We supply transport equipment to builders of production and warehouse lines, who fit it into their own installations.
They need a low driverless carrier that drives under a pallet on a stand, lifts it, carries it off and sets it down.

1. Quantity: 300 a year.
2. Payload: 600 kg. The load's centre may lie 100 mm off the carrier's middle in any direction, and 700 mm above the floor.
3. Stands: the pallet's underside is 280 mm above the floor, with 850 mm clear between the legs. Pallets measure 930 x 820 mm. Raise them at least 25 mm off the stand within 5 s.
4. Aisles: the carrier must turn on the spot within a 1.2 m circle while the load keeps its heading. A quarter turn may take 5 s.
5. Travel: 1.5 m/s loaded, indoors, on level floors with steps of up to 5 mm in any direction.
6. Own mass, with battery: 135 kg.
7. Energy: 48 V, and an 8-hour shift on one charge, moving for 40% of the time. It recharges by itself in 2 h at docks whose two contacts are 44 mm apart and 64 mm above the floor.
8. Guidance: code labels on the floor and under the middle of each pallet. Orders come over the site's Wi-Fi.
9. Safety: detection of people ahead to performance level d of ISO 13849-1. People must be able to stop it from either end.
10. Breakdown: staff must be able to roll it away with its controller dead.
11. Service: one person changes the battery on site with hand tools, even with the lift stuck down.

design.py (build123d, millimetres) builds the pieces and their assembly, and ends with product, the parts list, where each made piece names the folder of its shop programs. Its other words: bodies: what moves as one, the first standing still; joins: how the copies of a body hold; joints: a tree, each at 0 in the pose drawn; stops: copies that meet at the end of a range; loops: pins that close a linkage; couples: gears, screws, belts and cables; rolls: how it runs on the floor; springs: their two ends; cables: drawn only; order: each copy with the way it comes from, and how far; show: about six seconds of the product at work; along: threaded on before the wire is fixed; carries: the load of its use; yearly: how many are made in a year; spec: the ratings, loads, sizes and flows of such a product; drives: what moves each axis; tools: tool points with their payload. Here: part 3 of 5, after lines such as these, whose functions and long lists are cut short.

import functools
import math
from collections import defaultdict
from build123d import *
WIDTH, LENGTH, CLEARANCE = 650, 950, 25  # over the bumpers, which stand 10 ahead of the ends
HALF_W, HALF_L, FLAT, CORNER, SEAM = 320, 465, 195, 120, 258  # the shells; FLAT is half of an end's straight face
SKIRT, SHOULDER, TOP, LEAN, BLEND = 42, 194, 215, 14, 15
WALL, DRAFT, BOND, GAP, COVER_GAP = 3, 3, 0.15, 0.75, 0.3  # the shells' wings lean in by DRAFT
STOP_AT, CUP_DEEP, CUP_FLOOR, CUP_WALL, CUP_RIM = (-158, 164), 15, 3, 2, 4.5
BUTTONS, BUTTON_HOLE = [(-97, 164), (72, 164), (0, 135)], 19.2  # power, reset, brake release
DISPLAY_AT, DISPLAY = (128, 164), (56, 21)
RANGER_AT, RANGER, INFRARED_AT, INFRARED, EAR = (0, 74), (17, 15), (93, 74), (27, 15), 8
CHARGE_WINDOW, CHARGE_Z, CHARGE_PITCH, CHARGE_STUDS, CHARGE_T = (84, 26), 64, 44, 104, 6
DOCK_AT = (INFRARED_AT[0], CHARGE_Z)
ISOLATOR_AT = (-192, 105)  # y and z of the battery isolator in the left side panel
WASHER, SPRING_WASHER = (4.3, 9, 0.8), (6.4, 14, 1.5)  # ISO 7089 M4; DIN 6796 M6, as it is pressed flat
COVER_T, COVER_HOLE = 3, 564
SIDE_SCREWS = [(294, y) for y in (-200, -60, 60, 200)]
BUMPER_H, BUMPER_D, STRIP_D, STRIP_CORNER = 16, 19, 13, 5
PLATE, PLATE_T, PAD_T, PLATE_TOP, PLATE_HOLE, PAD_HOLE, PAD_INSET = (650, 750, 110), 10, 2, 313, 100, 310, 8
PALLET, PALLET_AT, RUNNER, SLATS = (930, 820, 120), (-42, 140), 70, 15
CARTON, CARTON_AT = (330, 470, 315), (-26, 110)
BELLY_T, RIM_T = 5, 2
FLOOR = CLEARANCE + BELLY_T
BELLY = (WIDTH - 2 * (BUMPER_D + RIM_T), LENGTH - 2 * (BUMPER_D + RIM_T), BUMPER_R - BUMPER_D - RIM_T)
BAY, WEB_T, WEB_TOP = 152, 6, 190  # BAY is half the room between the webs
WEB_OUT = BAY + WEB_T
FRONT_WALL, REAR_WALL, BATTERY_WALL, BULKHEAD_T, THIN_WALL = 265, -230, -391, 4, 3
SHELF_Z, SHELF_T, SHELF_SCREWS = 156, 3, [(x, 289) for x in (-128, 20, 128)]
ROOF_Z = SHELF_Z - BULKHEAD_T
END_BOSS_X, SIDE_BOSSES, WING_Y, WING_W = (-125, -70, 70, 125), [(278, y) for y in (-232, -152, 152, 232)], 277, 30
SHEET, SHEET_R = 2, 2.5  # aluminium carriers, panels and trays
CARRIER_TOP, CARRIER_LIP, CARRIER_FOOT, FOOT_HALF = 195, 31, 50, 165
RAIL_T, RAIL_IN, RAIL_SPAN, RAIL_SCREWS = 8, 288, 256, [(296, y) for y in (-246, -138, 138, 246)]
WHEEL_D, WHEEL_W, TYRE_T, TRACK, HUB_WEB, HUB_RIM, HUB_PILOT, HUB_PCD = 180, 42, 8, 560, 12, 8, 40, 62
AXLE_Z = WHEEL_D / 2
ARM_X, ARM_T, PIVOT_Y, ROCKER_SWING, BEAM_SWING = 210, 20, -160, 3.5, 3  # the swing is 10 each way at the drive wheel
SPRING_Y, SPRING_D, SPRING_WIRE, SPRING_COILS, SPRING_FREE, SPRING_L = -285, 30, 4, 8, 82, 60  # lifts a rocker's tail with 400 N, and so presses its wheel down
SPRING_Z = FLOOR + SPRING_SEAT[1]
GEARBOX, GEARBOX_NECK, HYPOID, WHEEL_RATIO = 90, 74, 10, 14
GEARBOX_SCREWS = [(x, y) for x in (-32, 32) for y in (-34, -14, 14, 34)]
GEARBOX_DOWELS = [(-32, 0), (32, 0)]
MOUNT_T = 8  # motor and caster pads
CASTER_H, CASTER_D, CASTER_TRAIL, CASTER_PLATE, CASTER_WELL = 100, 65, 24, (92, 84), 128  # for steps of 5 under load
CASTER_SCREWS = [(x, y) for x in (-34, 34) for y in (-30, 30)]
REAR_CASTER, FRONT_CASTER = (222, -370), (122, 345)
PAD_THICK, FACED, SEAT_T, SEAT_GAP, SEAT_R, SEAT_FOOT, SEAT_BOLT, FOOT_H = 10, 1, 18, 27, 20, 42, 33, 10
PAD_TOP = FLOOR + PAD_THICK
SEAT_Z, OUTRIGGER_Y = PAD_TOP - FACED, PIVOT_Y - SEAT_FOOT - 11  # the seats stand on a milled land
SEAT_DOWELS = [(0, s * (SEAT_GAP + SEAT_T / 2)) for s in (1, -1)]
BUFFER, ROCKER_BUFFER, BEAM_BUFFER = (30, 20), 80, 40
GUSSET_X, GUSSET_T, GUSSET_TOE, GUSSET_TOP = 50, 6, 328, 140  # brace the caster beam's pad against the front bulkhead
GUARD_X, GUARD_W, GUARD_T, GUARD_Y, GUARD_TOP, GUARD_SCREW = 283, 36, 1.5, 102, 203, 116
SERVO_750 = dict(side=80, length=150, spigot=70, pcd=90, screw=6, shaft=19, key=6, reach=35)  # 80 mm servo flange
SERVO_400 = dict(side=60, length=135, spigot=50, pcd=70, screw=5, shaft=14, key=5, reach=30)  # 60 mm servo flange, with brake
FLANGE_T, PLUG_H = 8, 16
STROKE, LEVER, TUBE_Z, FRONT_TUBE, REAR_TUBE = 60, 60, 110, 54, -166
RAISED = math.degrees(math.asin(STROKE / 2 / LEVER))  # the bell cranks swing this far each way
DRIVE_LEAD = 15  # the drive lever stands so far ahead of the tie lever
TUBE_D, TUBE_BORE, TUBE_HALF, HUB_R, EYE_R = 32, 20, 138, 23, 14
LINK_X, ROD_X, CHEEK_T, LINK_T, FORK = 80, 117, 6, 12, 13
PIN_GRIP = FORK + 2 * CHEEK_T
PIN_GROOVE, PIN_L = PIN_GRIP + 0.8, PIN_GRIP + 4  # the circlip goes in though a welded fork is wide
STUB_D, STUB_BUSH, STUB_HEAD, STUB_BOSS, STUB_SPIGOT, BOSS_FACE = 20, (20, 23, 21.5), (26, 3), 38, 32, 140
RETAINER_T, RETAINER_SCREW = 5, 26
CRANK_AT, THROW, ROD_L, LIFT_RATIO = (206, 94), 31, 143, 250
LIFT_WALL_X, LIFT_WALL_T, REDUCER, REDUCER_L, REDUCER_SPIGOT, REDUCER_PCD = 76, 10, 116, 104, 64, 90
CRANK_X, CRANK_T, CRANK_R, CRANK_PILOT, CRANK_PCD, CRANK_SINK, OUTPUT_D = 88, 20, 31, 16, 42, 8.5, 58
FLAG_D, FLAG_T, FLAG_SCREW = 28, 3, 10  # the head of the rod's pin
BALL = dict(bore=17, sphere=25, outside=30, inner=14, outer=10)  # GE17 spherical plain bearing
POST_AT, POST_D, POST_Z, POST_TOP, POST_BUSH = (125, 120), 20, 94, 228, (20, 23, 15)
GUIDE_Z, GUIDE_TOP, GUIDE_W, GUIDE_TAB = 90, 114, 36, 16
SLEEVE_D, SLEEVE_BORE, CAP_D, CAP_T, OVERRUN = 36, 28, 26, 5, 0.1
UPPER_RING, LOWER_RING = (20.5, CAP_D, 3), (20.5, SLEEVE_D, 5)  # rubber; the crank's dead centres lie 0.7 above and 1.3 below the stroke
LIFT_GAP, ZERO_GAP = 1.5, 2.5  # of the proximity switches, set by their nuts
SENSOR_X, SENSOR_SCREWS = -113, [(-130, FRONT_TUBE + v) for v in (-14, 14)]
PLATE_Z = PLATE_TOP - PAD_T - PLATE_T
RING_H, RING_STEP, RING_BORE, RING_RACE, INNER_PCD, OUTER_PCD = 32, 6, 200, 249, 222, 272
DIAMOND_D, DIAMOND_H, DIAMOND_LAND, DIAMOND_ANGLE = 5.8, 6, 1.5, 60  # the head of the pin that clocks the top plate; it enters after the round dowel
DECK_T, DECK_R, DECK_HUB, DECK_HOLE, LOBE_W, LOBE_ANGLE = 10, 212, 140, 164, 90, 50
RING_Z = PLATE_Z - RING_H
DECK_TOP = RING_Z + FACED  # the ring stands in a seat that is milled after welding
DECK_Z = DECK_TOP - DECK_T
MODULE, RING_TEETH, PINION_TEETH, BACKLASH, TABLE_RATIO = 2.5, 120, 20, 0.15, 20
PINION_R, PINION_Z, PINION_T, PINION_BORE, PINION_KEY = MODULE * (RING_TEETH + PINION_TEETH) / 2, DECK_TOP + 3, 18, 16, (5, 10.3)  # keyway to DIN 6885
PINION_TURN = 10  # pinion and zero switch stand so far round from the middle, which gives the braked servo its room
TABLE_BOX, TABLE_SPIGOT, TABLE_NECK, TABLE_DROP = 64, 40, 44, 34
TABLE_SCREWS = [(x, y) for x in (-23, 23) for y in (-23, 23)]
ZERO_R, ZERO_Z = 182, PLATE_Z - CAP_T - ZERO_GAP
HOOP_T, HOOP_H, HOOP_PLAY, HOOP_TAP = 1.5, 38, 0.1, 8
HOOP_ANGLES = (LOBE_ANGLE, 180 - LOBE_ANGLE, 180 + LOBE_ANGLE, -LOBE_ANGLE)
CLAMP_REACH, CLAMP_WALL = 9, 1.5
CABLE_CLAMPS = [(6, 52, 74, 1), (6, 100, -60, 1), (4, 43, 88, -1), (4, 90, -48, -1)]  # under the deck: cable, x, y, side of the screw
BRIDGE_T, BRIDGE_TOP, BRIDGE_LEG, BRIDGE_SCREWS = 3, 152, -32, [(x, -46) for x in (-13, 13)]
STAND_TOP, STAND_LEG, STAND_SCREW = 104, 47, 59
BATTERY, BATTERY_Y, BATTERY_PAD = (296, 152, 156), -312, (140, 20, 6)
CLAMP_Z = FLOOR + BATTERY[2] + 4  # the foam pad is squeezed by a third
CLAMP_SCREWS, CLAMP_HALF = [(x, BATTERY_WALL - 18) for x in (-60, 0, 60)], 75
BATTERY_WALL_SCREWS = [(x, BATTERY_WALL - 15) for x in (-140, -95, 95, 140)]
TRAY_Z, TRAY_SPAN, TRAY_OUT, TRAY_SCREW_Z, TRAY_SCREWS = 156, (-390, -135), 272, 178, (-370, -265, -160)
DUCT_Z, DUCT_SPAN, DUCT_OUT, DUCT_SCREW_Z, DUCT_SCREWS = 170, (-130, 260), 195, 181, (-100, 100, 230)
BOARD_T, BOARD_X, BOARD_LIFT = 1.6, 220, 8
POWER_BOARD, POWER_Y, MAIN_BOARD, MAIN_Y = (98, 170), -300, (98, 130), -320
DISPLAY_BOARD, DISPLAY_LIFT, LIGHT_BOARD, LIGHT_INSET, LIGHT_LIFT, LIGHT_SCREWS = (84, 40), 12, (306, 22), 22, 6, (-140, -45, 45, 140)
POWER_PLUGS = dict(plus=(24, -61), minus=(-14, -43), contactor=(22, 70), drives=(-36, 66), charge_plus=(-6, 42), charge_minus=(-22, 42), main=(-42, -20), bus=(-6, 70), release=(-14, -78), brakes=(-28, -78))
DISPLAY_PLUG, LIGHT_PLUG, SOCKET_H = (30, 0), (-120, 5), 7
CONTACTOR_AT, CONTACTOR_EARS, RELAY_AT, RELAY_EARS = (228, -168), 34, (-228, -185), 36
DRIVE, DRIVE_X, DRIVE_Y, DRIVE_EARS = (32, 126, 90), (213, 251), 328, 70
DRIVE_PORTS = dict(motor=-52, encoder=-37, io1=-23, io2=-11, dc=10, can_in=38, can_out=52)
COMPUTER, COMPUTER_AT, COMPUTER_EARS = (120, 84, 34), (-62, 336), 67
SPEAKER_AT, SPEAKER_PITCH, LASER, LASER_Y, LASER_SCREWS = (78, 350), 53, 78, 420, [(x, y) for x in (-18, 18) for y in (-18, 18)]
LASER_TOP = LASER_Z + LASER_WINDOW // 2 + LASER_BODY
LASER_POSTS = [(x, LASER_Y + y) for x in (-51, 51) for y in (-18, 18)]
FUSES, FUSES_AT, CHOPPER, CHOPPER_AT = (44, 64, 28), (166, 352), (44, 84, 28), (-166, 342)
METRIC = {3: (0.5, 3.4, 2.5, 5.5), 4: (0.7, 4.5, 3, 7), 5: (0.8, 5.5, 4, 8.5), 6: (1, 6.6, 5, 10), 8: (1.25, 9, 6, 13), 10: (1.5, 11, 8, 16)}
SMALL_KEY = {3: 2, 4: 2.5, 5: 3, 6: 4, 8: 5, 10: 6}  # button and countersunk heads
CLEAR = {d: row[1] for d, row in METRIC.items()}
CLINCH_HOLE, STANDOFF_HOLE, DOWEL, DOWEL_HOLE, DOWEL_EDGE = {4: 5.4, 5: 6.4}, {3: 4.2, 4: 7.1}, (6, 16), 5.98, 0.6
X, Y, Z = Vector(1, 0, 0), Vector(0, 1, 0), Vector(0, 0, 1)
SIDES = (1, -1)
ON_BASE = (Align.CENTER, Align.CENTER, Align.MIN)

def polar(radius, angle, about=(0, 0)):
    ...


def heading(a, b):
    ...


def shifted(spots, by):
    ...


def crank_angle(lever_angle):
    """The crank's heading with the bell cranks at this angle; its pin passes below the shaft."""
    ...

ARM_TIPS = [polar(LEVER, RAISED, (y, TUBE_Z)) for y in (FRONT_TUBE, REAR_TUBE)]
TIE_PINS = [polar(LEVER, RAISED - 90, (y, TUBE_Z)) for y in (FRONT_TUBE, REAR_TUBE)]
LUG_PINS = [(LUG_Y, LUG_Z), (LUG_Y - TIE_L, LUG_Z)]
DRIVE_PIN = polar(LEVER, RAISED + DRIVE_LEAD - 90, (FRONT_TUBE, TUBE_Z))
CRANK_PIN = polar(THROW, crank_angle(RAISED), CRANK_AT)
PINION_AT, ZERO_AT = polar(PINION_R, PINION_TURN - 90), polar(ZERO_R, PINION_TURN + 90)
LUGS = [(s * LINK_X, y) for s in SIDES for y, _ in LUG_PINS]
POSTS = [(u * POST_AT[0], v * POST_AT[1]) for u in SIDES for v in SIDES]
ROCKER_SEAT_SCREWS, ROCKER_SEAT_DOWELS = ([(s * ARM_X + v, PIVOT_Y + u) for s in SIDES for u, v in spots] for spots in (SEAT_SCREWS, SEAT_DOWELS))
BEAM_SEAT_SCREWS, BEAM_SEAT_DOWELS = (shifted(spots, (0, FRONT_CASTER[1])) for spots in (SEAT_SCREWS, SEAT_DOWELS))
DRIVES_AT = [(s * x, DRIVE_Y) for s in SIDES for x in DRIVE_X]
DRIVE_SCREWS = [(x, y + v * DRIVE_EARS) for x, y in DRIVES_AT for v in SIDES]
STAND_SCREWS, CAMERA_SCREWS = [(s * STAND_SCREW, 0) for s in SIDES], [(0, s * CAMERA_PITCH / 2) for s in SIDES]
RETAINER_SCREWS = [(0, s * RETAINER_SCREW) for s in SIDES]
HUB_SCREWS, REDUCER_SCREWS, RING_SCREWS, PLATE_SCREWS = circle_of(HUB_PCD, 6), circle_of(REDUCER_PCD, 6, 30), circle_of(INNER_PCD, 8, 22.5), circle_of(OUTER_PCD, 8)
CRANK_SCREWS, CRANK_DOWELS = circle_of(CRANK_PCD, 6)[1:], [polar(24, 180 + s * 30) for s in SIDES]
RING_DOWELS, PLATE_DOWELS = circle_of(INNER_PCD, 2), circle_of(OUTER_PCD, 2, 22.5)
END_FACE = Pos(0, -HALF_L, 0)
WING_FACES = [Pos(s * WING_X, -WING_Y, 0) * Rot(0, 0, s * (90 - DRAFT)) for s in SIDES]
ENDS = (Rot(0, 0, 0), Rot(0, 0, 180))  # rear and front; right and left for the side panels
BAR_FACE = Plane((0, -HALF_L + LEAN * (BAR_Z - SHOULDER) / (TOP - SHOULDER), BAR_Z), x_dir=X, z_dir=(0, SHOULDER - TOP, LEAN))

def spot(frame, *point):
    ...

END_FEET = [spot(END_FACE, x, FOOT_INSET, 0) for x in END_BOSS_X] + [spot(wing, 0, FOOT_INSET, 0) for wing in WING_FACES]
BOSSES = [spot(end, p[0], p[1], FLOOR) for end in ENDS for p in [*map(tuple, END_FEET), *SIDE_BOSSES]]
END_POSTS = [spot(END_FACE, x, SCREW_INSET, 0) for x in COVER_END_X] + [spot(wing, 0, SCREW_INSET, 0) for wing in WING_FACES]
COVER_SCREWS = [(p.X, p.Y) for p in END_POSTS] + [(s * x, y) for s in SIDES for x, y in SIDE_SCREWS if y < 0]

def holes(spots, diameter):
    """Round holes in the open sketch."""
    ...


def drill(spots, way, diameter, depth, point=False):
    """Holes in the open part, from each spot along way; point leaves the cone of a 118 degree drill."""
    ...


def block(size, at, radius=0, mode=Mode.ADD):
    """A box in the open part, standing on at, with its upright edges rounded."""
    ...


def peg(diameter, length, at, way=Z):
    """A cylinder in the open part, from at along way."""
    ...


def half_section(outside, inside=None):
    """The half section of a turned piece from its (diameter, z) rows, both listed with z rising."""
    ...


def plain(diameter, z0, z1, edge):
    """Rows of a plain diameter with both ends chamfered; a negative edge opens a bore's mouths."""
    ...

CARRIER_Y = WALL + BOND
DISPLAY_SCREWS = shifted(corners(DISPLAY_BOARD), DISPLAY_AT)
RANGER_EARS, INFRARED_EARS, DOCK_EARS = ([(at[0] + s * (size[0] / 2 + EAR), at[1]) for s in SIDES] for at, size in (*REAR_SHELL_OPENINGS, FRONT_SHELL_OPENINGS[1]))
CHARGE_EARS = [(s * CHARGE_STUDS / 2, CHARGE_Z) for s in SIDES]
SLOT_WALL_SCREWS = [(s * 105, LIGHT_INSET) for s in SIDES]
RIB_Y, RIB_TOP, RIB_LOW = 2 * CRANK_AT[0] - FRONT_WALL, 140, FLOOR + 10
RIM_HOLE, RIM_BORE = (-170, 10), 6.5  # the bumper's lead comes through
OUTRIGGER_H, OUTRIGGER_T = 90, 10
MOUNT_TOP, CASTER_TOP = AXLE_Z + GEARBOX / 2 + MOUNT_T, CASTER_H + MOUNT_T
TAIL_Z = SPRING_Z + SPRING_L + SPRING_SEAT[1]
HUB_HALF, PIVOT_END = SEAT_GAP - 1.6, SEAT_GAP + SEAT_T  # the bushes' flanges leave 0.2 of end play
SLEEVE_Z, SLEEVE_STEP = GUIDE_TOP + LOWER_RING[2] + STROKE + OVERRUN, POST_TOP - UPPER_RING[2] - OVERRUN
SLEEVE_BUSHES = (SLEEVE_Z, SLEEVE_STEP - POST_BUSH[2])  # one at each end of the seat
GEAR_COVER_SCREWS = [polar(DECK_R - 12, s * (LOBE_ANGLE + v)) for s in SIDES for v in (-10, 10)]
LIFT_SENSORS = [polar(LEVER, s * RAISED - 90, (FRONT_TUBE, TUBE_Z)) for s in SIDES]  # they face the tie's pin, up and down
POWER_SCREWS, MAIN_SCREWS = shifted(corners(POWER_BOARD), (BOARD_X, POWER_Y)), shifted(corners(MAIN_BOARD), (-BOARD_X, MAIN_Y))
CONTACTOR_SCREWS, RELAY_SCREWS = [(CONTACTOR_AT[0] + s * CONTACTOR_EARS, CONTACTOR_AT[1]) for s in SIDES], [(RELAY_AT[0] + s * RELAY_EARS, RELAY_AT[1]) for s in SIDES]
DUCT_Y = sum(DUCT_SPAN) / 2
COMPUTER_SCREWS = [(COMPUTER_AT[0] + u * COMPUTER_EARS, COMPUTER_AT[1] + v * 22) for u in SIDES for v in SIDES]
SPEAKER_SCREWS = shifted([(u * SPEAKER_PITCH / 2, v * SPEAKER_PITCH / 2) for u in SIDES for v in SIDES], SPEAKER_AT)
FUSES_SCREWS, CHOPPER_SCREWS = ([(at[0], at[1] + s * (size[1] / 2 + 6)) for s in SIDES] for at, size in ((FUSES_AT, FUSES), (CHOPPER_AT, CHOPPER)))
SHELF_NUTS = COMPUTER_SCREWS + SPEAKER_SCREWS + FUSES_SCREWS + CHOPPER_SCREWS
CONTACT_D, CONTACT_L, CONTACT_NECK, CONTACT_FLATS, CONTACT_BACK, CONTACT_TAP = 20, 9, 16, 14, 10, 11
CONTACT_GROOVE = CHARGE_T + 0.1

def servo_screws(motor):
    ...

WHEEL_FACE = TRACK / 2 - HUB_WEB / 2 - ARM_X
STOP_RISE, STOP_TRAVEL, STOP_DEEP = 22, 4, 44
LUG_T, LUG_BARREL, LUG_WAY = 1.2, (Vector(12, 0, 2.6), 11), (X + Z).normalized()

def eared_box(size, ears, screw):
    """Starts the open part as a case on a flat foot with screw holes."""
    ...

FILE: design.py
def make_servo_drive():
    with BuildPart() as drive:
        eared_box(DRIVE, [(0, s * DRIVE_EARS) for s in SIDES], 5)
        for y in range(-50, 51, 10):  # cooling fins
            block((6, 5, DRIVE[2] - 16), (DRIVE[0] / 2, y, 8), mode=Mode.SUBTRACT)
        for y in DRIVE_PORTS.values():
            block((20, 10, 10), (0, y, DRIVE[2]), 1.5)
    return drive.part


def make_contactor():
    with BuildPart() as contactor:
        eared_box((54, 42, 38), [(s * CONTACTOR_EARS, 0) for s in SIDES], 4)
        for x in (-14, 14):
            peg(11, 6, (x, -21, 22), -Y)
    return contactor.part


def make_safety_relay():
    with BuildPart() as relay:
        eared_box((58, 80, 24), [(s * RELAY_EARS, 0) for s in SIDES], 4)
        for s in SIDES:
            block((52, 6, 12), (0, s * 43, 8), 1)
    return relay.part


def make_fuse_block():
    with BuildPart() as fuses:
        eared_box(FUSES, shifted(FUSES_SCREWS, (-FUSES_AT[0], -FUSES_AT[1])), 4)
        for y in range(-24, 25, 12):  # blade fuses
            block((20, 6, 2), (0, y, FUSES[2] - 2), 1, Mode.SUBTRACT)
    return fuses.part


def make_brake_chopper():
    with BuildPart() as chopper:
        eared_box(CHOPPER, shifted(CHOPPER_SCREWS, (-CHOPPER_AT[0], -CHOPPER_AT[1])), 4)
        for y in range(-34, 20, 8):  # cooling fins
            block((CHOPPER[0], 4, 8), (0, y, CHOPPER[2] - 8), mode=Mode.SUBTRACT)
    return chopper.part


COMPUTER_PORTS, COMPUTER_SIDE_PORTS = dict(main=-44, lower=24, upper=44), dict(speaker=-7, laser=8)


def make_computer():
    with BuildPart() as computer:
        eared_box(COMPUTER, shifted(COMPUTER_SCREWS, (-COMPUTER_AT[0], -COMPUTER_AT[1])), 4)
        for x in range(-50, 51, 10):  # cooling fins
            block((5, COMPUTER[1], 7), (x, 0, COMPUTER[2] - 7), mode=Mode.SUBTRACT)
        for x in COMPUTER_PORTS.values():
            block((14, 8, 12), (x, -COMPUTER[1] / 2 - 4, 8), 1.5)
        for y in COMPUTER_SIDE_PORTS.values():
            block((8, 12, 12), (COMPUTER[0] / 2 + 4, y, 8), 1.5)
        for x in (-44, -12):  # Wi-Fi aerials
            peg(9, 14, (x, COMPUTER[1] / 2, 16), Y)
            peg(9, 36, (x, COMPUTER[1] / 2 + 12, 11))
    return computer.part


def make_speaker():
    """Lies face down on z = 0."""
    with BuildPart() as speaker:
        block((66, 66, 2), (0, 0, 0), 6)
        revolve(half_section([(60, 2), (36, 19), (45, 19), (45, 33)]), Axis.Z)
        revolve(half_section([(56, 0), (18, 14)]), Axis.Z, mode=Mode.SUBTRACT)
        drill([(x - SPEAKER_AT[0], y - SPEAKER_AT[1], 0) for x, y in SPEAKER_SCREWS], Z, CLEAR[4], 2)
    return speaker.part


def make_cable_clamp(d):
    """A P-clip; its tab lies on z = 0 with the screw at the origin, and the cable runs along y."""
    loop = (CLAMP_REACH, -5, d / 2 + CLAMP_WALL)
    with BuildPart() as clamp:
        block((CLAMP_REACH + 6, 10, CLAMP_WALL), (CLAMP_REACH / 2 - 2, 0, 0))
        peg(d + 2 * CLAMP_WALL, 10, loop, Y)
        drill([loop], Y, d, 10)
        drill([(0, 0, 0)], Z, CLEAR[4], CLAMP_WALL)
    return clamp.part


def make_grommet():
    with BuildPart() as grommet:
        revolve(half_section([(RIM_BORE, -RIM_T), (RIM_BORE, 0), (9, 0), (9, 1.5)], [(4, -RIM_T), (4, 1.5)]), Axis.Z)
    return grommet.part


def make_battery_pad():
    with BuildPart() as pad:
        Box(*BATTERY_PAD, align=(Align.CENTER, Align.CENTER, Align.MAX))
    return pad.part


# ---------------------------------------------------------------- standard fasteners


def make_screw(kind, d, length):
    """A cap (ISO 4762), button (ISO 7380) or countersunk (ISO 10642) screw with its socket."""
    head, key = {
        "Cap": ([(d, 0), (METRIC[d][3], 0), (METRIC[d][3], 0.9 * d), (METRIC[d][3] - 0.2 * d, d)], METRIC[d][2]),
        "Button": ([(d, 0), (1.9 * d, 0), (1.9 * d, 0.08 * d), (1.55 * d, 0.35 * d), (0.85 * d, 0.55 * d)], SMALL_KEY[d]),
        "Countersunk": ([(d, -0.62 * d), (2.24 * d, 0)], SMALL_KEY[d]),
    }[kind]
    with BuildPart() as screw:
        revolve(half_section([(0.8 * d, -length), (d, 0.1 * d - length), *head]), Axis.Z)
        with BuildSketch(Plane.XY.offset(head[-1][1])):
            RegularPolygon(key / 2, 6, major_radius=False)
        extrude(amount=-0.42 * d, mode=Mode.SUBTRACT)
    return screw.part


def make_circlip(groove):
    """A DIN 471 ring, 1 thick, as it sits in its groove."""
    inner = groove / 2
    with BuildPart() as ring:
        with BuildSketch():
            with Locations((0, 0.4)):
                Circle(inner + 1.6)
            with Locations((0, -0.6 * inner)):
                Rectangle(10, inner, align=(Align.CENTER, Align.MAX))
            Circle(inner + 3.3, mode=Mode.INTERSECT)
            Circle(inner, mode=Mode.SUBTRACT)
            Rectangle(3.3, groove, align=(Align.CENTER, Align.MAX), mode=Mode.SUBTRACT)
            holes([(s * 3.35, -math.sqrt((inner + 1.7) ** 2 - 3.35**2)) for s in SIDES], 1.7)
        extrude(amount=1)
    return ring.part


def make_washer(bore, outside, thickness):
    with BuildPart() as washer:
        Cylinder(outside / 2, thickness, align=ON_BASE)
        Hole(bore / 2)
    return washer.part


def make_dowel():
    with BuildPart() as dowel:
        revolve(half_section(plain(DOWEL[0], 0, DOWEL[1], DOWEL_EDGE)), Axis.Z)
    return dowel.part


def make_diamond_pin():
    """A locating pin whose shank is pressed in like a dowel; its head bears on two lands along y, and is relieved along x."""
    shank, top = DOWEL[1] / 2, DOWEL[1] / 2 + DIAMOND_H
    slope = math.tan(math.radians(DIAMOND_ANGLE / 2))
    waist = (DIAMOND_LAND + slope * math.sqrt(DIAMOND_D**2 - DIAMOND_LAND**2)) / 2
    with BuildPart() as diamond:
        revolve(half_section([(DIAMOND_D, shank), *plain(DIAMOND_D, shank, top, DOWEL_EDGE)[2:]]), Axis.Z)
        with BuildSketch(Plane.XY.offset(shank)):
            Polygon((waist, 0), (0, waist / slope), (-waist, 0), (0, -waist / slope), align=None)
        extrude(amount=DIAMOND_H, mode=Mode.INTERSECT)
        revolve(half_section([*plain(DOWEL[0], 0, shank, DOWEL_EDGE)[:2], (DOWEL[0], shank)]), Axis.Z)
    return diamond.part


def make_standoff(d, length):
    with BuildPart() as standoff:
        Cylinder(STANDOFF_HOLE[d] / 2, length, align=ON_BASE)
        Hole(d / 2)
    return standoff.part


def make_clinch_nut(d, outside):
    with BuildPart() as nut:
        revolve(half_section([(CLINCH_HOLE[d], -0.9), (CLINCH_HOLE[d], 0), (outside, 0), (outside, 2)], [(d, -0.9), (d, 2)]), Axis.Z)
    return nut.part


def make_stud():
    with BuildPart() as stud:
        revolve(half_section([(4, 0), (4, 14.5), (3, 15)]), Axis.Z)
    return stud.part


# ---------------------------------------------------------------- where each copy goes, what carries it, and in which order

places, bodies, joins, joints, order = defaultdict(list), {"chassis": []}, [], [], []


def fit(piece, at=Location(), body="chassis", **joined):
    """Places one more copy and gives its name; each keyword is a join to a copy or to a list of them."""
    places[piece].append(at)
    name = f"{piece}-{len(places[piece])}"
    bodies.setdefault(body, []).append(name)
    for how, others in joined.items():
        joins.extend([name, other, how] for other in ([others] if isinstance(others, str) else others))
    return name


def put(copies, way=Z, travel=320):
    return {"put": [copies] if isinstance(copies, str) else list(copies), "from": list(way), "travel": travel}


def lead(copies, *moves):
    return {"put": [copies] if isinstance(copies, str) else list(copies), "path": [list(move) for move in moves]}


def group(name, steps, way=Z, travel=320):
    return [{"group": name, "steps": steps}, put("@" + name, way, travel)]


def along(at, way):
    return Location(Plane(Vector(at), z_dir=way))


def upright(at, way):
    """A frame whose z points along way and whose y is up."""
    return Location(Plane(Vector(at), x_dir=Z.cross(way), z_dir=way))


def across(x, at=(0, 0), angle=0):
    """A frame for what is drawn in (y, z), turned about x."""
    return upright((x, *at), X) * Rot(0, 0, angle)


def way_of(frame):
    return frame.z_axis.direction


def screws(kind, d, length, frame, spots, z=0, body="chassis"):
    """Screws whose heads bear at these spots, z above the frame, set with threadlocker; gives their step."""
    return put([fit(f"{kind} screw M{d}x{length}", frame * Pos(x, y, z), body) for x, y in spots], way_of(frame), length + 6)


def hinge(name, on, at, axis, moves=None, **more):
    joints.append({"name": name, "type": "hinge", "on": on, "moves": moves or name, "at": list(at), "axis": list(axis), **more})


WORLD, FLIP = Location(), Rot(180, 0, 0)
HANDS = {1: "right", -1: "left"}

# The chassis is tabbed together and MIG welded in a fixture. The pads' lands and the reducer's seat are finished before: the fixture clamps the three lands
# to one ground bridge, and holds the lift wall on a mandrel. Afterwards jigs ream the shaft bosses and post feet, and drill the pads from underneath.
belly = fit("Belly plate", Pos(0, 0, CLEARANCE))
webs = {s: fit("Web", across(BAY if s > 0 else -WEB_OUT), weld=belly) for s in SIDES}
rear_bulkhead = fit("Rear bulkhead", upright((0, REAR_WALL, 0), -Y), weld=[belly, *webs.values()])
front_bulkhead = fit("Front bulkhead", weld=[belly, *webs.values()])
shaft_bosses = {s: [fit("Shaft boss", along((s * BOSS_FACE, y, TUBE_Z), X * s), weld=webs[s]) for y in (FRONT_TUBE, REAR_TUBE)] for s in SIDES}
post_feet = [fit("Post foot", Pos(x, y, 0) * Rot(0, 0, 180 * (x < 0)), weld=webs[1 if x > 0 else -1]) for x, y in POSTS]
rocker_pads = {s: fit("Rocker pad", Pos(s * ARM_X, PIVOT_Y, FLOOR) * Rot(0, 0, -90 * s), weld=[belly, webs[s]]) for s in SIDES}
beam_pad = fit("Beam pad", Pos(0, FRONT_CASTER[1], FLOOR), weld=[belly, front_bulkhead])
rims = [fit("Rim", end * Pos(0, 0, CLEARANCE), weld=belly) for end in ENDS]
order += [put(belly), put([fit("Boss", Pos(at), weld=belly) for at in BOSSES]), put([*rocker_pads.values(), beam_pad]), put(webs.values())]
order += [put(shaft_bosses[s] + post_feet[1 - s:3 - s], -X * s, 30) for s in SIDES] + [put(rear_bulkhead), put(front_bulkhead)]
order += [lead([fit("Beam gusset", across(s * GUSSET_X - GUSSET_T / 2), weld=[beam_pad, front_bulkhead]) for s in SIDES], Y * 30, Z * 320),
          put([fit("Spring seat", Pos(s * ARM_X, SPRING_Y, FLOOR), weld=belly) for s in SIDES])]
lift_rib = fit("Lift rib", upright((0, RIB_Y, 0), -Y), weld=[belly, *webs.values()])
lift_wall = fit("Lift wall", across(LIFT_WALL_X, CRANK_AT), weld=[belly, front_bulkhead, lift_rib])
order += [put(lift_rib), put(lift_wall), put(fit("Crank roof", Pos(0, 0, ROOF_Z), weld=[lift_wall, webs[1], front_bulkhead]))]
order += [lead(fit("Outrigger", upright((s * WEB_OUT, OUTRIGGER_Y - OUTRIGGER_T * (s < 0), PAD_TOP), -Y * s), weld=[rocker_pads[s], webs[s]]), X * s * 10, Z * 320) for s in SIDES]
order.append(put(rims))


def servo(name, kind, motor, frame, on, hub):
    """A servo and the gearbox input that it turns; gives the hub, the motor's two copies and their steps."""
    coupling = fit(hub, frame, name)
    parts = [fit(f"{kind} case", frame, on), fit(f"{kind} rotor", frame, name)]
    hinge(name, on, frame.position, way_of(frame))
    return coupling, parts, [put(parts, -way_of(frame), motor["length"] + 60), screws("Cap", motor["screw"], 16, frame * FLIP, servo_screws(motor), FLANGE_T, on)]


def pin(at, x, side, body, cheek):
    """A link pin through a fork whose middle is at x, with its head on this cheek and its tip toward side, and its circlip."""
    frame = along((x - side * PIN_GRIP / 2, *at), X * side)
    shank = fit("Link pin", frame, body, press=cheek)
    return [put(shank, X * -side, PIN_GRIP + 6), put(fit("Circlip 12", frame * Pos(0, 0, PIN_GROOVE + 0.05), body, snap=shank), X * side, 5)]


def dowels(frame, spots, body, pressed_in):
    """Dowels that stand half out of the frame's plane; gives their step."""
    return put([fit("Dowel", frame * Pos(x, y, -DOWEL[1] / 2), body, press=pressed_in) for x, y in spots], way_of(frame), 20)


def bushed(piece, x, ends, body, bushes=(0, 1)):
    """A bar from one pin to the other, with its bushes pressed in; gives the bar and its steps."""
    bar = fit(piece, across(x - LINK_T / 2, ends[0], heading(*ends)), body)
    return bar, [put(bar), put([fit("Link bush", across(x - LINK_T / 2, ends[k]), body, press=bar) for k in bushes], X, 20)]


# Lift drive
reducer_frame, crank_turn = across(LIFT_WALL_X, CRANK_AT), crank_angle(RAISED)
lift_input, lift_motor, lift_motor_steps = servo("lift rotor", "Lift servo", SERVO_400, reducer_frame * Pos(0, 0, -REDUCER_L), "chassis", "Lift reducer input")
lift_output = fit("Lift reducer output", reducer_frame * Rot(0, 0, crank_turn), "crank")
order += [lead([fit("Lift reducer", reducer_frame), lift_input, lift_output], X * -30, Z * 320),
          lead(screws("Countersunk", 10, 25, reducer_frame, REDUCER_SCREWS, LIFT_WALL_T)["put"], X * 130, Z * 320), *lift_motor_steps]
crank_frame = across(CRANK_X, CRANK_AT, crank_turn)
crank = fit("Crank", crank_frame, "crank")
crank_pin = fit("Crank pin", crank_frame * Pos(THROW, 0, CRANK_T), "crank", press=crank)
order += group("crank", [put(crank), put(crank_pin, X, 40), dowels(crank_frame * FLIP, CRANK_DOWELS, "crank", crank)], X, 260)
order.append(screws("Cap", 8, 25, crank_frame, CRANK_SCREWS, CRANK_T - CRANK_SINK, "crank"))
rod, steps = bushed("Connecting rod", ROD_X, (DRIVE_PIN, CRANK_PIN), "rod", bushes=[0])
steps.append(put([fit("Spherical bearing outer", across(ROD_X, CRANK_PIN), "rod", press=rod), fit("Spherical bearing inner", across(ROD_X, CRANK_PIN), "crank")], X, 20))
under_foot = {**lead("@rod", X * 18, Z * -28, Y * -165, X * -18, Z * 320), "turn": {"at": [ROD_X, *CRANK_PIN], "axis": list(X), "angle": -3}}
order += [{"group": "rod", "steps": steps}, under_foot, put(fit("Circlip 17", across(ROD_X + BALL["inner"] / 2 + 0.15, CRANK_PIN), "crank", snap=crank_pin), X, 5)]
hinge("crank", "chassis", (CRANK_X, *CRANK_AT), X)
hinge("rod", "crank", (ROD_X, *CRANK_PIN), X)  # a spherical bearing, whose tilt only takes up misalignment


def proximity(piece, frame, seat, thickness, body):
    """A switch between two nuts, in a wall that begins seat behind its face."""
    return [put(fit(piece, frame, body), way_of(frame), 50), put(fit("Switch nut", frame * Pos(0, 0, -seat), body), way_of(frame), 40),
            put(fit("Switch nut", frame * Pos(0, 0, -seat - thickness - 4), body), -way_of(frame), 30)]


# Lift switches and both cameras
steps, face = [put(fit("Sensor bracket"))], PIN_GRIP / 2 - LINK_X - PIN_L - LIFT_GAP
for at in LIFT_SENSORS:
    steps += proximity("Lift switch", across(face, at), face - SENSOR_X, SHEET, "chassis")
order += [*group("lift switches", steps), screws("Button", 4, 6, WORLD, SENSOR_SCREWS, FLOOR + SHEET)]
steps = [put(fit("Camera stand")), put(fit("Code camera", Pos(0, 0, STAND_TOP - SHEET) * FLIP), -Z, 120), screws("Button", 3, 8, WORLD, CAMERA_SCREWS, STAND_TOP)]
order += [*group("lower camera", steps), screws("Button", 4, 6, WORLD, STAND_SCREWS, FLOOR + SHEET)]
steps = [put(fit("Camera bridge")), put(fit("Code camera", Pos(0, 0, BRIDGE_TOP)), Z, 30), screws("Button", 3, 8, FLIP, CAMERA_SCREWS, BRIDGE_T - BRIDGE_TOP)]
order += [*group("upper camera", steps), screws("Button", 4, 8, WORLD, BRIDGE_SCREWS, FLOOR + BRIDGE_T)]

# The linkage is pinned together on the bench; cheeks are MIG welded to the tubes and reamed in line
linkage, loops, cheeks = [], [], defaultdict(list)
for body, y in (("front tube", FRONT_TUBE), ("rear tube", REAR_TUBE)):
    tube = fit("Torque tube", across(0, (y, TUBE_Z)), body)
    steps = [put(tube)]
    for s in SIDES:
        for x in (LINK_X - FORK / 2 - CHEEK_T / 2, LINK_X + FORK / 2 + CHEEK_T / 2):
            cheeks[body, s].append(fit("Bell crank", across(s * x - CHEEK_T / 2, (y, TUBE_Z), RAISED), body, weld=tube))
            steps.append(put(cheeks[body, s][-1], X * s, 90))
    if y == FRONT_TUBE:
        for x in (ROD_X - FORK / 2 - CHEEK_T, ROD_X + FORK / 2):
            cheeks["drive"].append(fit("Drive lever", across(x, (y, TUBE_Z), RAISED + DRIVE_LEAD - 90), body, weld=tube))
            steps.append(put(cheeks["drive"][-1], X, 50))
    steps += [put(fit("Tube bush", along((s * TUBE_HALF, y, TUBE_Z), X * s), body, press=tube), X * s, 30) for s in SIDES]
    linkage += group(body, steps)
    hinge(body, "chassis", (0, y, TUBE_Z), X)
for s in SIDES:
    body = f"{HANDS[s]} tie"
    linkage += [*group(body, bushed("Tie bar", s * LINK_X, TIE_PINS, body)[1], -Z, 80),
                *(step for at, tube in zip(TIE_PINS, ("front tube", "rear tube")) for step in pin(at, s * LINK_X, s, tube, cheeks[tube, s][0]))]
    hinge(body, "front tube", (s * LINK_X, *TIE_PINS[0]), X)
    loops.append({"between": [body, "rear tube"], "at": [s * LINK_X, *TIE_PINS[1]], "axis": list(X)})
    for end, tip, lug in zip(("front", "rear"), ARM_TIPS, LUG_PINS):
        body = f"{end} {HANDS[s]} link"
        linkage += [*group(body, bushed("Lift link", s * LINK_X, (tip, lug), body)[1], Z, 80), *pin(tip, s * LINK_X, s, f"{end} tube", cheeks[f"{end} tube", s][0])]
        fork = fit("Deck lug", across(s * LINK_X - PIN_GRIP / 2, lug), "deck")
        linkage += [put(fork, Z, 50), *pin(lug, s * LINK_X, s, "deck", fork)]
        hinge(body, f"{end} tube", (s * LINK_X, *tip), X)
        loops.append({"between": [body, "deck"], "at": [s * LINK_X, *lug], "axis": list(X)})
loops.append({"between": ["rod", "front tube"], "at": [ROD_X, *DRIVE_PIN], "axis": list(X)})
order += [{"group": "linkage", "steps": linkage}, lead("@linkage", Y * -12, Z * 320)]
for s in SIDES:
    frames = [upright((s * WEB_OUT, y, TUBE_Z), X * s) for y in (FRONT_TUBE, REAR_TUBE)]
    order += [put([fit("Side shaft", frame) for frame in frames], X * s, 60), put([fit("Shaft retainer", frame) for frame in frames], X * s, 30)]
    order += [screws("Countersunk", 5, 10, frame, RETAINER_SCREWS, RETAINER_T) for frame in frames]
flag = across(ROD_X + PIN_GRIP / 2, DRIVE_PIN, RAISED + DRIVE_LEAD - 90)
order += [lead(fit("Rod pin", flag, "front tube"), X * 80, Z * 320), screws("Button", 4, 8, flag, [(-FLAG_SCREW, 0)], FLAG_T, "front tube")]

# Guide posts
lower_rings = [fit("Lower stop ring", Pos(x, y, GUIDE_TOP), glue=foot) for (x, y), foot in zip(POSTS, post_feet)]
order += [put([fit("Guide post" if x * y > 0 else "Steady post", Pos(x, y, 0), press=foot) for (x, y), foot in zip(POSTS, post_feet)]), put(lower_rings)]

swing_stops = []


def pivot(body, arm, pad, centre, axis, head, buffer_at, buffer_z, swing):
    """An arm's hub, and the shaft, seats and buffers that bear it; gives the steps before and after the rest is mounted."""
    hub = fit("Pivot hub", along(centre, head), body, weld=arm)
    bushes = [put(fit("Tube bush", along(centre + head * (s * HUB_HALF), head * s), body, press=hub), head * s, 30) for s in SIDES]
    seats = [fit("Pivot seat", upright(centre + head * (s * SEAT_GAP), -head * s)) for s in SIDES]
    shaft = fit("Pivot shaft", along(centre, head), press=seats[0])
    land = Location(Plane((centre.X, centre.Y, SEAT_Z), x_dir=Z.cross(axis), z_dir=Z))
    buffers = [fit("Rubber buffer", land * Pos(s * buffer_at, 0, buffer_z - SEAT_Z)) for s in SIDES]
    order.extend([dowels(land, SEAT_DOWELS, "chassis", pad), put(buffers, Z, 30)])
    hinge(body, "chassis", centre, axis, range=[-swing, swing], holds_by="load")  # it swings as the floor rises and dips
    swing_stops.extend({"joint": body, "at": -s * swing, "between": [arm, buffer]} for s, buffer in zip(SIDES, buffers))
    return put(hub, head, 60), [*bushes, *group(f"{body} shaft", [put(seats[0]), put(shaft, head, 100)], head, 100), put(seats[1], -head, 30)]


rolling = []


def caster(body, arm, at):
    """A caster, screwed to its welded pad from below; gives the pad's step and the caster's."""
    frame, name = Pos(*at, 0), f"{'front' if at[1] > 0 else 'rear'} {HANDS[math.copysign(1, at[0])]} caster"
    axle = spot(frame, 0, -CASTER_TRAIL, CASTER_D / 2)
    parts = [fit("Caster plate", frame, body), fit("Caster fork", frame, name), fit("Caster wheels", along(axle, X), name + " wheels")]
    hinge(name, body, (*at, CASTER_H - 18), Z)
    hinge(name + " wheels", name, axle, X)
    rolling.append([name + " wheels", parts[2]])
    return put(fit("Caster pad", Pos(*at, CASTER_H), body, weld=arm), -Z, 80), [put(parts, -Z, 80), put(screws("Cap", 8, 16, frame * FLIP, CASTER_SCREWS, MOUNT_T - CASTER_H, body)["put"], -Z, 120)]


# Rockers with their drive units; the hub is reamed, and the gearbox pad faced and drilled, after welding
drives, couples, springs = [], [], []
for s in SIDES:
    body, wheel, centre = f"{HANDS[s]} rocker", f"{HANDS[s]} wheel", Pos(s * ARM_X, 0, AXLE_Z)
    arm = fit("Rocker arm", across(s * ARM_X - ARM_T / 2), body)
    pad = fit("Gearbox pad", centre * Pos(0, 0, GEARBOX / 2), body, weld=arm)
    hub_step, seat_steps = pivot(body, arm, rocker_pads[s], Vector(s * ARM_X, PIVOT_Y, AXLE_Z), X, X * s, ROCKER_BUFFER, PAD_TOP, ROCKER_SWING)
    pad_step, caster_steps = caster(body, arm, (s * REAR_CASTER[0], REAR_CASTER[1]))
    axle = upright(centre.position, X * s)
    hinge(wheel, body, (s * TRACK / 2, 0, AXLE_Z), X)
    coupling, motor, motor_steps = servo(wheel + " rotor", "Wheel servo", SERVO_750, upright(spot(centre, 0, GEARBOX_NECK, HYPOID), -Y), body, "Wheel gearbox input")
    flange = fit("Wheel flange", axle, wheel)
    hub = fit("Wheel hub", axle * Pos(0, 0, TRACK / 2 - ARM_X), wheel)
    tyre = fit("Tyre", axle * Pos(0, 0, TRACK / 2 - ARM_X), wheel, overmould=hub)
    spring = fit("Rocker spring", Pos(s * ARM_X, SPRING_Y, SPRING_Z))
    springs.append({"copy": spring, "from": ["chassis", [s * ARM_X, SPRING_Y, SPRING_Z]], "to": [body, [s * ARM_X, SPRING_Y, SPRING_Z + SPRING_L]]})
    steps = [put(arm), put(pad, -Z, 100), pad_step, put(fit("Spring seat", Pos(s * ARM_X, SPRING_Y, TAIL_Z) * FLIP, body, weld=arm), -Z, 60), hub_step,
             dowels(centre * Pos(0, 0, GEARBOX / 2) * FLIP, GEARBOX_DOWELS, body, pad),
             put([fit(f"{HANDS[s].title()} gearbox", centre, body), coupling, flange], -Z, 120), screws("Cap", 8, 20, centre, GEARBOX_SCREWS, MOUNT_TOP - AXLE_Z, body), *motor_steps,
             *group(wheel, [put(hub), put(tyre, X * s, 60)], X * s, 60), screws("Cap", 8, 25, axle, HUB_SCREWS, WHEEL_FACE + HUB_WEB, wheel), *caster_steps, *seat_steps]
    order += [put(spring), *group(body, steps)]
    order += [put(fit("Wheel guard", Pos(s * GUARD_X, 0, 0))), screws("Button", 4, 6, WORLD, [(s * GUARD_X, v * GUARD_SCREW) for v in SIDES], FLOOR + GUARD_T)]
    rolling.append([wheel, tyre])
    couples.append({"follows": wheel + " rotor", "drive": wheel, "ratio": WHEEL_RATIO, "between": [coupling, flange], "unit": True})
    drives.append({"joint": wheel, "by": motor, "rated": 31, "peak": 90, "speed": 1280, "brake": True})  # 2.39 N m at 3000 rpm, 14 to 1, 93%

# Caster beam
beam = fit("Caster beam", upright((0, FRONT_CASTER[1] + ARM_T / 2, 0), -Y), "beam")
hub_step, seat_steps = pivot("beam", beam, beam_pad, Vector(0, FRONT_CASTER[1], AXLE_Z), Y, -Y, BEAM_BUFFER, SEAT_Z, BEAM_SWING)
mounts = [caster("beam", beam, (s * FRONT_CASTER[0], FRONT_CASTER[1])) for s in SIDES]
order += group("beam", [put(beam), hub_step, mounts[0][0], mounts[1][0], *mounts[0][1], *mounts[1][1], *seat_steps])
order.append(screws("Cap", 8, 20, WORLD, ROCKER_SEAT_SCREWS + BEAM_SEAT_SCREWS, SEAT_Z + FOOT_H))

# Drives, shelf and trays
order += [put([fit("Servo drive", Pos(x, y, FLOOR)) for x, y in DRIVES_AT]), screws("Button", 5, 8, WORLD, DRIVE_SCREWS, FLOOR + 3)]
SHELF_TOP = SHELF_Z + SHELF_T
shelf = fit("Front shelf", Pos(0, 0, SHELF_Z))
steps = [put(shelf), put([fit("Clinch nut M4", Pos(x, y, SHELF_Z) * FLIP, press=shelf) for x, y in SHELF_NUTS] + [fit("Standoff M4x10", Pos(x, y, SHELF_Z), press=shelf) for x, y in LASER_POSTS], -Z, 15),
         *group("scanner", [put(fit("Laser scanner", Pos(0, LASER_Y, LASER_TOP))), put(fit("Scanner plate", Pos(0, LASER_Y, LASER_TOP)), Z, 30),
                            screws("Button", 3, 8, Pos(0, LASER_Y, 0), LASER_SCREWS, LASER_TOP + SHELF_T)], Z, 100), screws("Button", 4, 8, WORLD, LASER_POSTS, LASER_TOP + SHELF_T),
         put([fit(piece, Pos(*at, SHELF_TOP)) for piece, at in (("Computer", COMPUTER_AT), ("Speaker", SPEAKER_AT), ("Fuse block", FUSES_AT), ("Brake chopper", CHOPPER_AT))], Z, 60),
         screws("Button", 4, 8, WORLD, COMPUTER_SCREWS + FUSES_SCREWS + CHOPPER_SCREWS, SHELF_TOP + 3), screws("Button", 4, 8, WORLD, SPEAKER_SCREWS, SHELF_TOP + 2)]

order += [*group("shelf", steps), screws("Button", 5, 8, WORLD, SHELF_SCREWS, SHELF_TOP)]
BOARD_Z = TRAY_Z + BOARD_LIFT
for s, tray, board, board_y, board_screws, unit, unit_at, unit_screws in (
        (1, "Power tray", "Power board", POWER_Y, POWER_SCREWS, "Contactor", CONTACTOR_AT, CONTACTOR_SCREWS),
        (-1, "Control tray", "Main board", MAIN_Y, MAIN_SCREWS, "Safety relay", RELAY_AT, RELAY_SCREWS)):
    wall = across(s * (WEB_OUT + SHEET)) * Rot(90 - 90 * s, 0, 0)
    sheet = fit(tray)
    order += group(tray, [put(sheet), put([fit("Standoff M3x8", Pos(x, y, TRAY_Z), press=sheet) for x, y in board_screws] + [fit("Clinch nut M4", Pos(x, y, TRAY_Z) * FLIP, press=sheet) for x, y in unit_screws], -Z, 15)])
    order.append(screws("Button", 5, 8, wall, [(y, s * TRAY_SCREW_Z) for y in TRAY_SCREWS]))
    order += [put([fit(board, Pos(s * BOARD_X, board_y, BOARD_Z)), fit(unit, Pos(*unit_at, TRAY_Z + SHEET))]), screws("Button", 3, 6, WORLD, board_screws, BOARD_Z + BOARD_T),
              screws("Button", 4, 8, WORLD, unit_screws, TRAY_Z + SHEET + 3)]
    order += [put(fit("Cable tray", Pos(0, DUCT_Y, 0) * Rot(0, 0, 90 - 90 * s))), screws("Button", 5, 8, wall, [(DUCT_SCREWS[-1], s * DUCT_SCREW_Z)]),
              put(fit("Tray lid", Rot(0, 0, 90 - 90 * s))), screws("Button", 5, 10, wall, [(y, s * DUCT_SCREW_Z) for y in DUCT_SCREWS[:2]], SHEET)]

# The deck with its turntable; the sleeves are MIG welded, and then reamed in the post feet's jig
on_deck, on_seat, gear_frame = Pos(0, 0, DECK_TOP), Pos(0, 0, RING_Z), Pos(*PINION_AT, DECK_Z)
deck = fit("Lift deck", Pos(0, 0, DECK_Z), "deck")
sleeves = [fit("Guide sleeve", Pos(x, y, 0), "deck", weld=deck) for x, y in POSTS]
table_input, table_motor, table_motor_steps = servo("table rotor", "Table servo", SERVO_400, Location(Plane(spot(gear_frame, -TABLE_NECK, 0, -TABLE_DROP), x_dir=Z, z_dir=X)), "deck", "Table gearbox input")
table_output = fit("Table gearbox output", gear_frame * Rot(0, 0, PINION_TURN), "pinion")
pinion = fit("Pinion", Pos(*PINION_AT, PINION_Z) * Rot(0, 0, PINION_TURN), "pinion")
geared_ring = fit("Slewing ring outer", on_seat, "table")
steps = [put(deck), put(sleeves, -Z, 40)]
steps += [put([fit("Post bush", Pos(x, y, z), "deck", press=sleeve) for (x, y), sleeve in zip(POSTS, sleeves)], way, 70) for z, way in zip(SLEEVE_BUSHES, (-Z, Z))]
steps += [dowels(on_seat, RING_DOWELS, "deck", deck), put([fit("Table gearbox", gear_frame, "deck"), table_input, table_output], -Z, 120),
          screws("Countersunk", 6, 20, gear_frame, TABLE_SCREWS, DECK_T, "deck"), *table_motor_steps,
          *proximity("Zero switch", Pos(*ZERO_AT, ZERO_Z), ZERO_Z - DECK_TOP, DECK_T, "deck"), put(fit("Ring guard", Pos(0, 0, DECK_Z), "deck"), Z, 60)]
steps += [screws("Button", 4, 8, upright((*polar(DECK_R + HOOP_PLAY + HOOP_T, a), DECK_Z + DECK_T / 2), Vector(polar(1, a))), [(0, 0)], 0, "deck") for a in HOOP_ANGLES]
clamps = [(d, Pos(x + side * CLAMP_REACH, y, DECK_Z) * Rot(0, 0, 90 + 90 * side) * FLIP) for d, x, y, side in CABLE_CLAMPS]
steps += [put([fit(f"Cable clamp {d}", frame, "deck") for d, frame in clamps], -Z, 20), *(screws("Button", 4, 8, frame, [(0, 0)], CLAMP_WALL, "deck") for _, frame in clamps)]
order += [*group("deck", steps), screws("Countersunk", 8, 20, on_deck, LUGS, 0, "deck"),
          put([fit("Gear cover", on_deck * end, "deck") for end in ENDS], Z, 60), *(screws("Button", 4, 8, on_deck * end, GEAR_COVER_SCREWS, SHEET, "deck") for end in ENDS),
          put([fit("Slewing ring inner", on_seat, "deck"), geared_ring], Z, 60), screws("Cap", 8, 25, on_seat, RING_SCREWS, RING_H - RING_STEP - 9, "deck"),
          put(pinion, Z, 40), put(fit("Circlip 16", Pos(*PINION_AT, PINION_Z + PINION_T + 0.15), "pinion", snap=table_output), Z, 5)]
caps = [fit("Stop cap", Pos(x, y, POST_TOP)) for x, y in POSTS]
upper_rings = [fit("Upper stop ring", Pos(x, y, POST_TOP - UPPER_RING[2]), glue=cap) for (x, y), cap in zip(POSTS, caps)]
order += [put(upper_rings, Z, 90), put(caps, Z, 90), screws("Countersunk", 6, 16, WORLD, POSTS, POST_TOP + CAP_T)]
joints.insert(0, {"name": "lift", "type": "slide", "on": "chassis", "moves": "deck", "at": [0, 0, (SLEEVE_Z + SLEEVE_STEP) / 2], "axis": list(Z), "range": [-STROKE, 0]})
hinge("turntable", "deck", (0, 0, RING_Z + RING_H / 2), Z, "table")
hinge("pinion", "deck", (*PINION_AT, PINION_Z), Z)
couples += [{"follows": "lift rotor", "drive": "crank", "ratio": LIFT_RATIO, "between": [lift_input, lift_output], "unit": True},
            {"follows": "pinion", "drive": "turntable", "ratio": -RING_TEETH / PINION_TEETH, "between": [pinion, geared_ring]},
            {"follows": "table rotor", "drive": "pinion", "ratio": TABLE_RATIO, "between": [table_input, table_output], "unit": True}]
drives += [{"joint": "lift", "by": lift_motor, "rated": 7900, "peak": 10000, "speed": 28, "brake": True},  # 1.27 N m, 250 to 1, 85%, at mid stroke after the pivots' friction; the drive limits the peak
           {"joint": "turntable", "by": table_motor, "rated": 135, "peak": 400, "speed": 150, "brake": True}]  # 1.27 N m at 3000 rpm, 20 x 6 to 1, 89%

# The battery comes in from the rear, lifted 14 over the rim. To change it: isolator off, then rear cover, rear end and battery wall; the top plate stays on, lowered or not
clamp, battery_wall = fit("Battery clamp", Pos(0, 0, CLAMP_Z)), fit("Battery wall")
steps = [put(battery_wall), put([fit("Clinch nut M5", Pos(x, y, CLAMP_Z - THIN_WALL) * FLIP, press=battery_wall) for x, y in CLAMP_SCREWS], -Z, 10)]
order += [lead(fit("Battery", Pos(0, BATTERY_Y, FLOOR)), Y * -25, Z * 14, Y * -230),
          {"group": "battery wall", "steps": steps}, lead("@battery wall", Z * 14, Y * -100), screws("Button", 5, 8, WORLD, BATTERY_WALL_SCREWS, FLOOR + THIN_WALL)]
order += [*group("battery clamp", [put(clamp), put(fit("Battery pad", Pos(0, BATTERY_WALL + 15, CLAMP_Z), glue=clamp), -Z, 10)], -Y, 120), screws("Cap", 5, 10, WORLD, CLAMP_SCREWS, CLAMP_Z + THIN_WALL)]

# Bumpers, side rails and side panels
for k, end in enumerate(ENDS):
    out, side = spot(end, 0, -1, 0), spot(end, 1, 0, 0)
    order.append(put(fit("Grommet", end * along((RIM_HOLE[0], -BELLY[1] / 2, CLEARANCE + RIM_HOLE[1]), Y), glue=rims[k]), -out, 10))
    order.append(put(fit("Bumper", end * Pos(0, 0, CLEARANCE), glue=rims[k]), out, 260))
    rail = fit("Side rail", end * Pos(0, 0, FLOOR))
    order += [put(rail, side, 40), screws("Countersunk", 5, 12, end, RAIL_SCREWS, FLOOR + RAIL_T)]
    order.append(put(fit("Side strip", end * upright((WIDTH / 2 - STRIP_D, 0, CLEARANCE), -Y), glue=rail), side, 40))
    panel = fit(("Side panel", "Isolator panel")[k], end)
    steps = [put(panel), put([fit("Clinch nut M4", end * Pos(x, y, TOP - SHEET) * FLIP, press=panel) for x, y in SIDE_SCREWS], -Z, 10)]
    if k:
        cup = upright((-HALF_W - CARRIER_Y, *ISOLATOR_AT), side)
        isolator = cup * Pos(0, 0, -CUP_DEEP - CUP_FLOOR)
        switch = [fit("Isolator body", isolator), fit("Isolator spindle", isolator, "isolator")]
        steps += [put(fit("Stop cup", cup, glue=panel), side, 30), put(switch, -side, 50), put(fit("Isolator nut", cup * Pos(0, 0, -CUP_DEEP)), side, 30),
                  put(fit("Isolator knob", isolator, "isolator", press=switch[1]), side, 30)]
        hinge("isolator", "chassis", isolator.position, side, range=[0, 90], holds_by=switch)  # it latches on and off
    order += [*group(f"side panel {k + 1}", steps, side, 80), screws("Button", 5, 10, end, SIDE_BOSSES, SKIRT + SHEET)]

# The two end modules: shell and panel are bonded to their carriers with elastic adhesive
for end, which in zip(ENDS, ("Rear", "Front")):
    face, out = end * upright((0, -HALF_L, 0), -Y), spot(end, 0, -1, 0)
    inside = face * Rot(0, 180, 0)  # looks inward; x runs the other way
    mirrored = lambda spots: [(-x, z) for x, z in spots]
    carrier, wings = fit(f"{which} carrier", end * END_FACE), [fit("Wing carrier", end * wing) for wing in WING_FACES]
    posts = [fit("Standoff M4x22", end * Pos(p + Z * (CARRIER_TOP - SHEET)), press=sheet) for p, sheet in zip(END_POSTS, [carrier] * 3 + wings)]
    lamps = end * END_FACE * Pos(0, LIGHT_INSET, CARRIER_TOP - SHEET)
    steps = [put(carrier), put(posts[:3] + [fit("Standoff M3x6", lamps * Pos(x, 0, 0), press=carrier) for x in LIGHT_SCREWS], -Z, 26),
             put(fit("Light board", lamps * Pos(0, 0, LIGHT_LIFT)), Z, 30), screws("Button", 3, 6, lamps, [(x, 0) for x in LIGHT_SCREWS], LIGHT_LIFT + BOARD_T)]
    if which == "Rear":
        standoffs = [fit(f"Standoff M3x{length}", inside * Pos(x, z, CARRIER_Y), press=carrier) for length, spots in ((DISPLAY_LIFT, DISPLAY_SCREWS), (8, RANGER_EARS + INFRARED_EARS)) for x, z in mirrored(spots)]
        steps += [put(standoffs, out, 20), put([fit("Display board", face * Pos(*DISPLAY_AT, -CARRIER_Y - DISPLAY_LIFT - BOARD_T)), fit("Range sensor", face * Pos(*RANGER_AT, 0)), fit("Obstacle sensor", face * Pos(*INFRARED_AT, 0))], -out, 60),
                  screws("Button", 3, 6, inside, mirrored(DISPLAY_SCREWS), CARRIER_Y + DISPLAY_LIFT + BOARD_T), screws("Button", 3, 6, inside, mirrored(RANGER_EARS + INFRARED_EARS), CARRIER_Y + 10)]
    else:
        back, pitch = CARRIER_Y + SHEET, [(s * CHARGE_PITCH / 2, CHARGE_Z) for s in SIDES]
        wall = fit("Slot wall", end * END_FACE)
        sill = fit("Front sill", end * END_FACE, glue=wall)
        contacts = [fit("Charging contact", inside * Pos(x, z, back)) for x, z in pitch]
        lugs = [inside * Pos(x, z, back + CONTACT_BACK) for x, z in pitch]
        band = [put(sill), put([fit("Clinch stud", inside * Pos(x, z, CARRIER_Y), press=sill) for x, z in CHARGE_EARS], out, 20), put(fit("Contact plate", inside * Pos(0, CHARGE_Z, back)), -out, 60),
                put([fit("Nut M4", inside * Pos(x, z, back + CHARGE_T)) for x, z in CHARGE_EARS], -out, 15), put(contacts, out, 25),
                put([fit("Circlip 16", inside * Pos(x, z, back + CONTACT_GROOVE + 0.05), snap=contact) for (x, z), contact in zip(pitch, contacts)], -out, 5),
                put([fit("Cable lug", lug) for lug in lugs], -out, 20), put([fit("Spring washer", lug * Pos(0, 0, LUG_T)) for lug in lugs], -out, 10),
                screws("Cap", 6, 12, inside, pitch, back + CONTACT_BACK + LUG_T + SPRING_WASHER[2]),
                put([fit("Standoff M3x8", inside * Pos(x, z, CARRIER_Y), press=sill) for x, z in mirrored(DOCK_EARS)], out, 20),
                put(fit("Docking sensor", face * Pos(*DOCK_AT, 0)), -out, 60), screws("Button", 3, 6, inside, mirrored(DOCK_EARS), CARRIER_Y + 10)]
        steps.insert(2, put([fit("Clinch nut M4", end * END_FACE * Pos(x, y, CARRIER_TOP), press=carrier) for x, y in SLOT_WALL_SCREWS], Z, 10))
        steps += [put(wall, -out, 60), screws("Button", 4, 6, end * END_FACE * FLIP, [(x, -y) for x, y in SLOT_WALL_SCREWS], 2 * SHEET - CARRIER_TOP), *group("sill", band, out, 60)]
    shell, panel = fit(f"{which} shell", end, glue=[carrier if which == "Rear" else sill, *wings]), fit(f"{which} panel", end, glue=carrier)
    steps += [put(shell, out, 220), put(panel, out, 80)]
    for k, (wing, post) in enumerate(zip(wings, posts[3:]), 1):
        steps += group(f"{which} wing {k}", [put(wing), put(post, -Z, 26)], -out, 60)
    steps.append(put([fit("Diffuser", end * Location(BAR_FACE) * Pos(0, 0, -WALL) * half, glue=panel) for half in ENDS], way_of(end * Location(BAR_FACE)), 15))
    stop, name = face * Pos(*STOP_AT, -CUP_DEEP), f"{which.lower()} stop"
    steps += [put(fit("Stop cup", face * Pos(*STOP_AT, 0), glue=[panel, carrier]), out, 30), put([fit("Stop button body", stop), fit("Stop button head", stop, name)], out, 50),
              put(fit("Stop button nut", stop * Pos(0, 0, -CUP_FLOOR - 6)), -out, 30), put(fit("Stop button contacts", stop), -out, 30)]
    # The head latches in and is twisted to release; only its push is a joint
    joints.append({"name": name, "type": "slide", "on": "chassis", "moves": name, "at": list(stop.position), "axis": list(-out), "range": [0, STOP_TRAVEL]})
    if which == "Rear":
        buttons = [fit(piece, face * Pos(*at, 0)) for piece, at in zip(("Power button", "Push button", "Push button"), BUTTONS)]
        steps += [put([*buttons, fit("Display lens", face * Pos(*DISPLAY_AT, -WALL), glue=panel)], out, 40), put([fit("Button nut", face * Pos(*at, -CARRIER_Y - SHEET - 3)) for at in BUTTONS], -out, 40)]
    feet = [(p.X, p.Y) for p in END_FEET]
    order += [*group(f"{which} end", steps, out, 260), screws("Button", 5, 10, end, feet[:-2], SKIRT + SHEET * (1 if which == "Rear" else 2)), screws("Button", 5, 10, end, feet[-2:], SKIRT + SHEET)]

# Cover, plate and load
for end in ENDS:
    order += [put(fit("Top cover", end * Pos(0, 0, TOP)), spot(end, 0, -1, 0), 480), put([fit("Washer M4", end * Pos(x, y, TOP + COVER_T)) for x, y in COVER_SCREWS], Z, 5),
              screws("Button", 4, 10, end, COVER_SCREWS, TOP + COVER_T + WASHER[2])]
plate, under = fit("Top plate", Pos(0, 0, PLATE_Z), "table"), Pos(*ZERO_AT, PLATE_Z) * FLIP
pad = fit("Plate pad", Pos(0, 0, PLATE_Z + PLATE_T), "table", glue=plate)
# One round dowel locates the plate on the ring; the diamond pin, pressed in with its lands square to the line between the two, only clocks it
diamond_pin = fit("Diamond pin", Pos(*PLATE_DOWELS[1], PLATE_Z + DOWEL[1] / 2) * Rot(0, 0, heading(*PLATE_DOWELS)) * FLIP, "table", press=plate)
order += group("plate", [put(plate), dowels(Pos(*PLATE_DOWELS[0], PLATE_Z) * FLIP, [(0, 0)], "table", plate), put(diamond_pin, -Z, 20),
                         put(fit("Stop cap", under, "table"), -Z, 20), screws("Countersunk", 6, 12, under, [(0, 0)], CAP_T, "table"), put(pad, Z, 20)], Z, 60)
order.append(screws("Countersunk", 8, 25, WORLD, PLATE_SCREWS, PLATE_Z + PLATE_T, "table"))
# The load only rests on the pad, and is set down on a stand that is not drawn
pallet = fit("Pallet", Pos(*PALLET_AT, PLATE_TOP), "table", rests=pad)
order += [put(pallet, Z, 60), put(fit("Carton", Pos(*CARTON_AT, PLATE_TOP + PALLET[2]), "table", rests=pallet), Z, 60)]


# ---------------------------------------------------------------- harness


def run(body, d, line):
    """Points and directions along a line of corners, each rounded as wide as a cable of d asks."""
    points = [Vector(p) for p in line]
    ways = [(b - a).normalized() for a, b in zip(points, points[1:])]
    stops = [(points[0], ways[0])]
    for corner, before, after in zip(points[1:], ways, ways[1:]):
        cut = 3.3 * d * math.tan(math.radians(before.get_angle(after) / 2))
        stops += [(corner - before * cut, before), (corner + after * cut, after)] if cut > 0.5 else [(corner, after)]
    stops.append((points[-1], ways[-1]))
    return [[body, [round(v, 1) for v in at], [round(v, 3) for v in way]] for at, way in stops]


def cable(d, colour, *line):
    """A cable that stays with the chassis."""
    return {"d": d, "finish": f"{colour} rubber", "through": run("chassis", d, line)}


def flex(d, colour, body, moving, fixed):
    """A cable that leaves a moving body, hangs free, and then stays with the chassis."""
    return {"d": d, "finish": f"{colour} rubber", "through": run(body, d, moving) + run("chassis", d, fixed)}


def rise(at, z):
    """From a socket straight up to z."""
    return [at, (at[0], at[1], z)]


def drop(at, z):
    return rise(at, z)[::-1]


def on_power(plug):
    x, y = POWER_PLUGS[plug]
    return (BOARD_X + x, POWER_Y + y, BOARD_Z + BOARD_T + SOCKET_H)
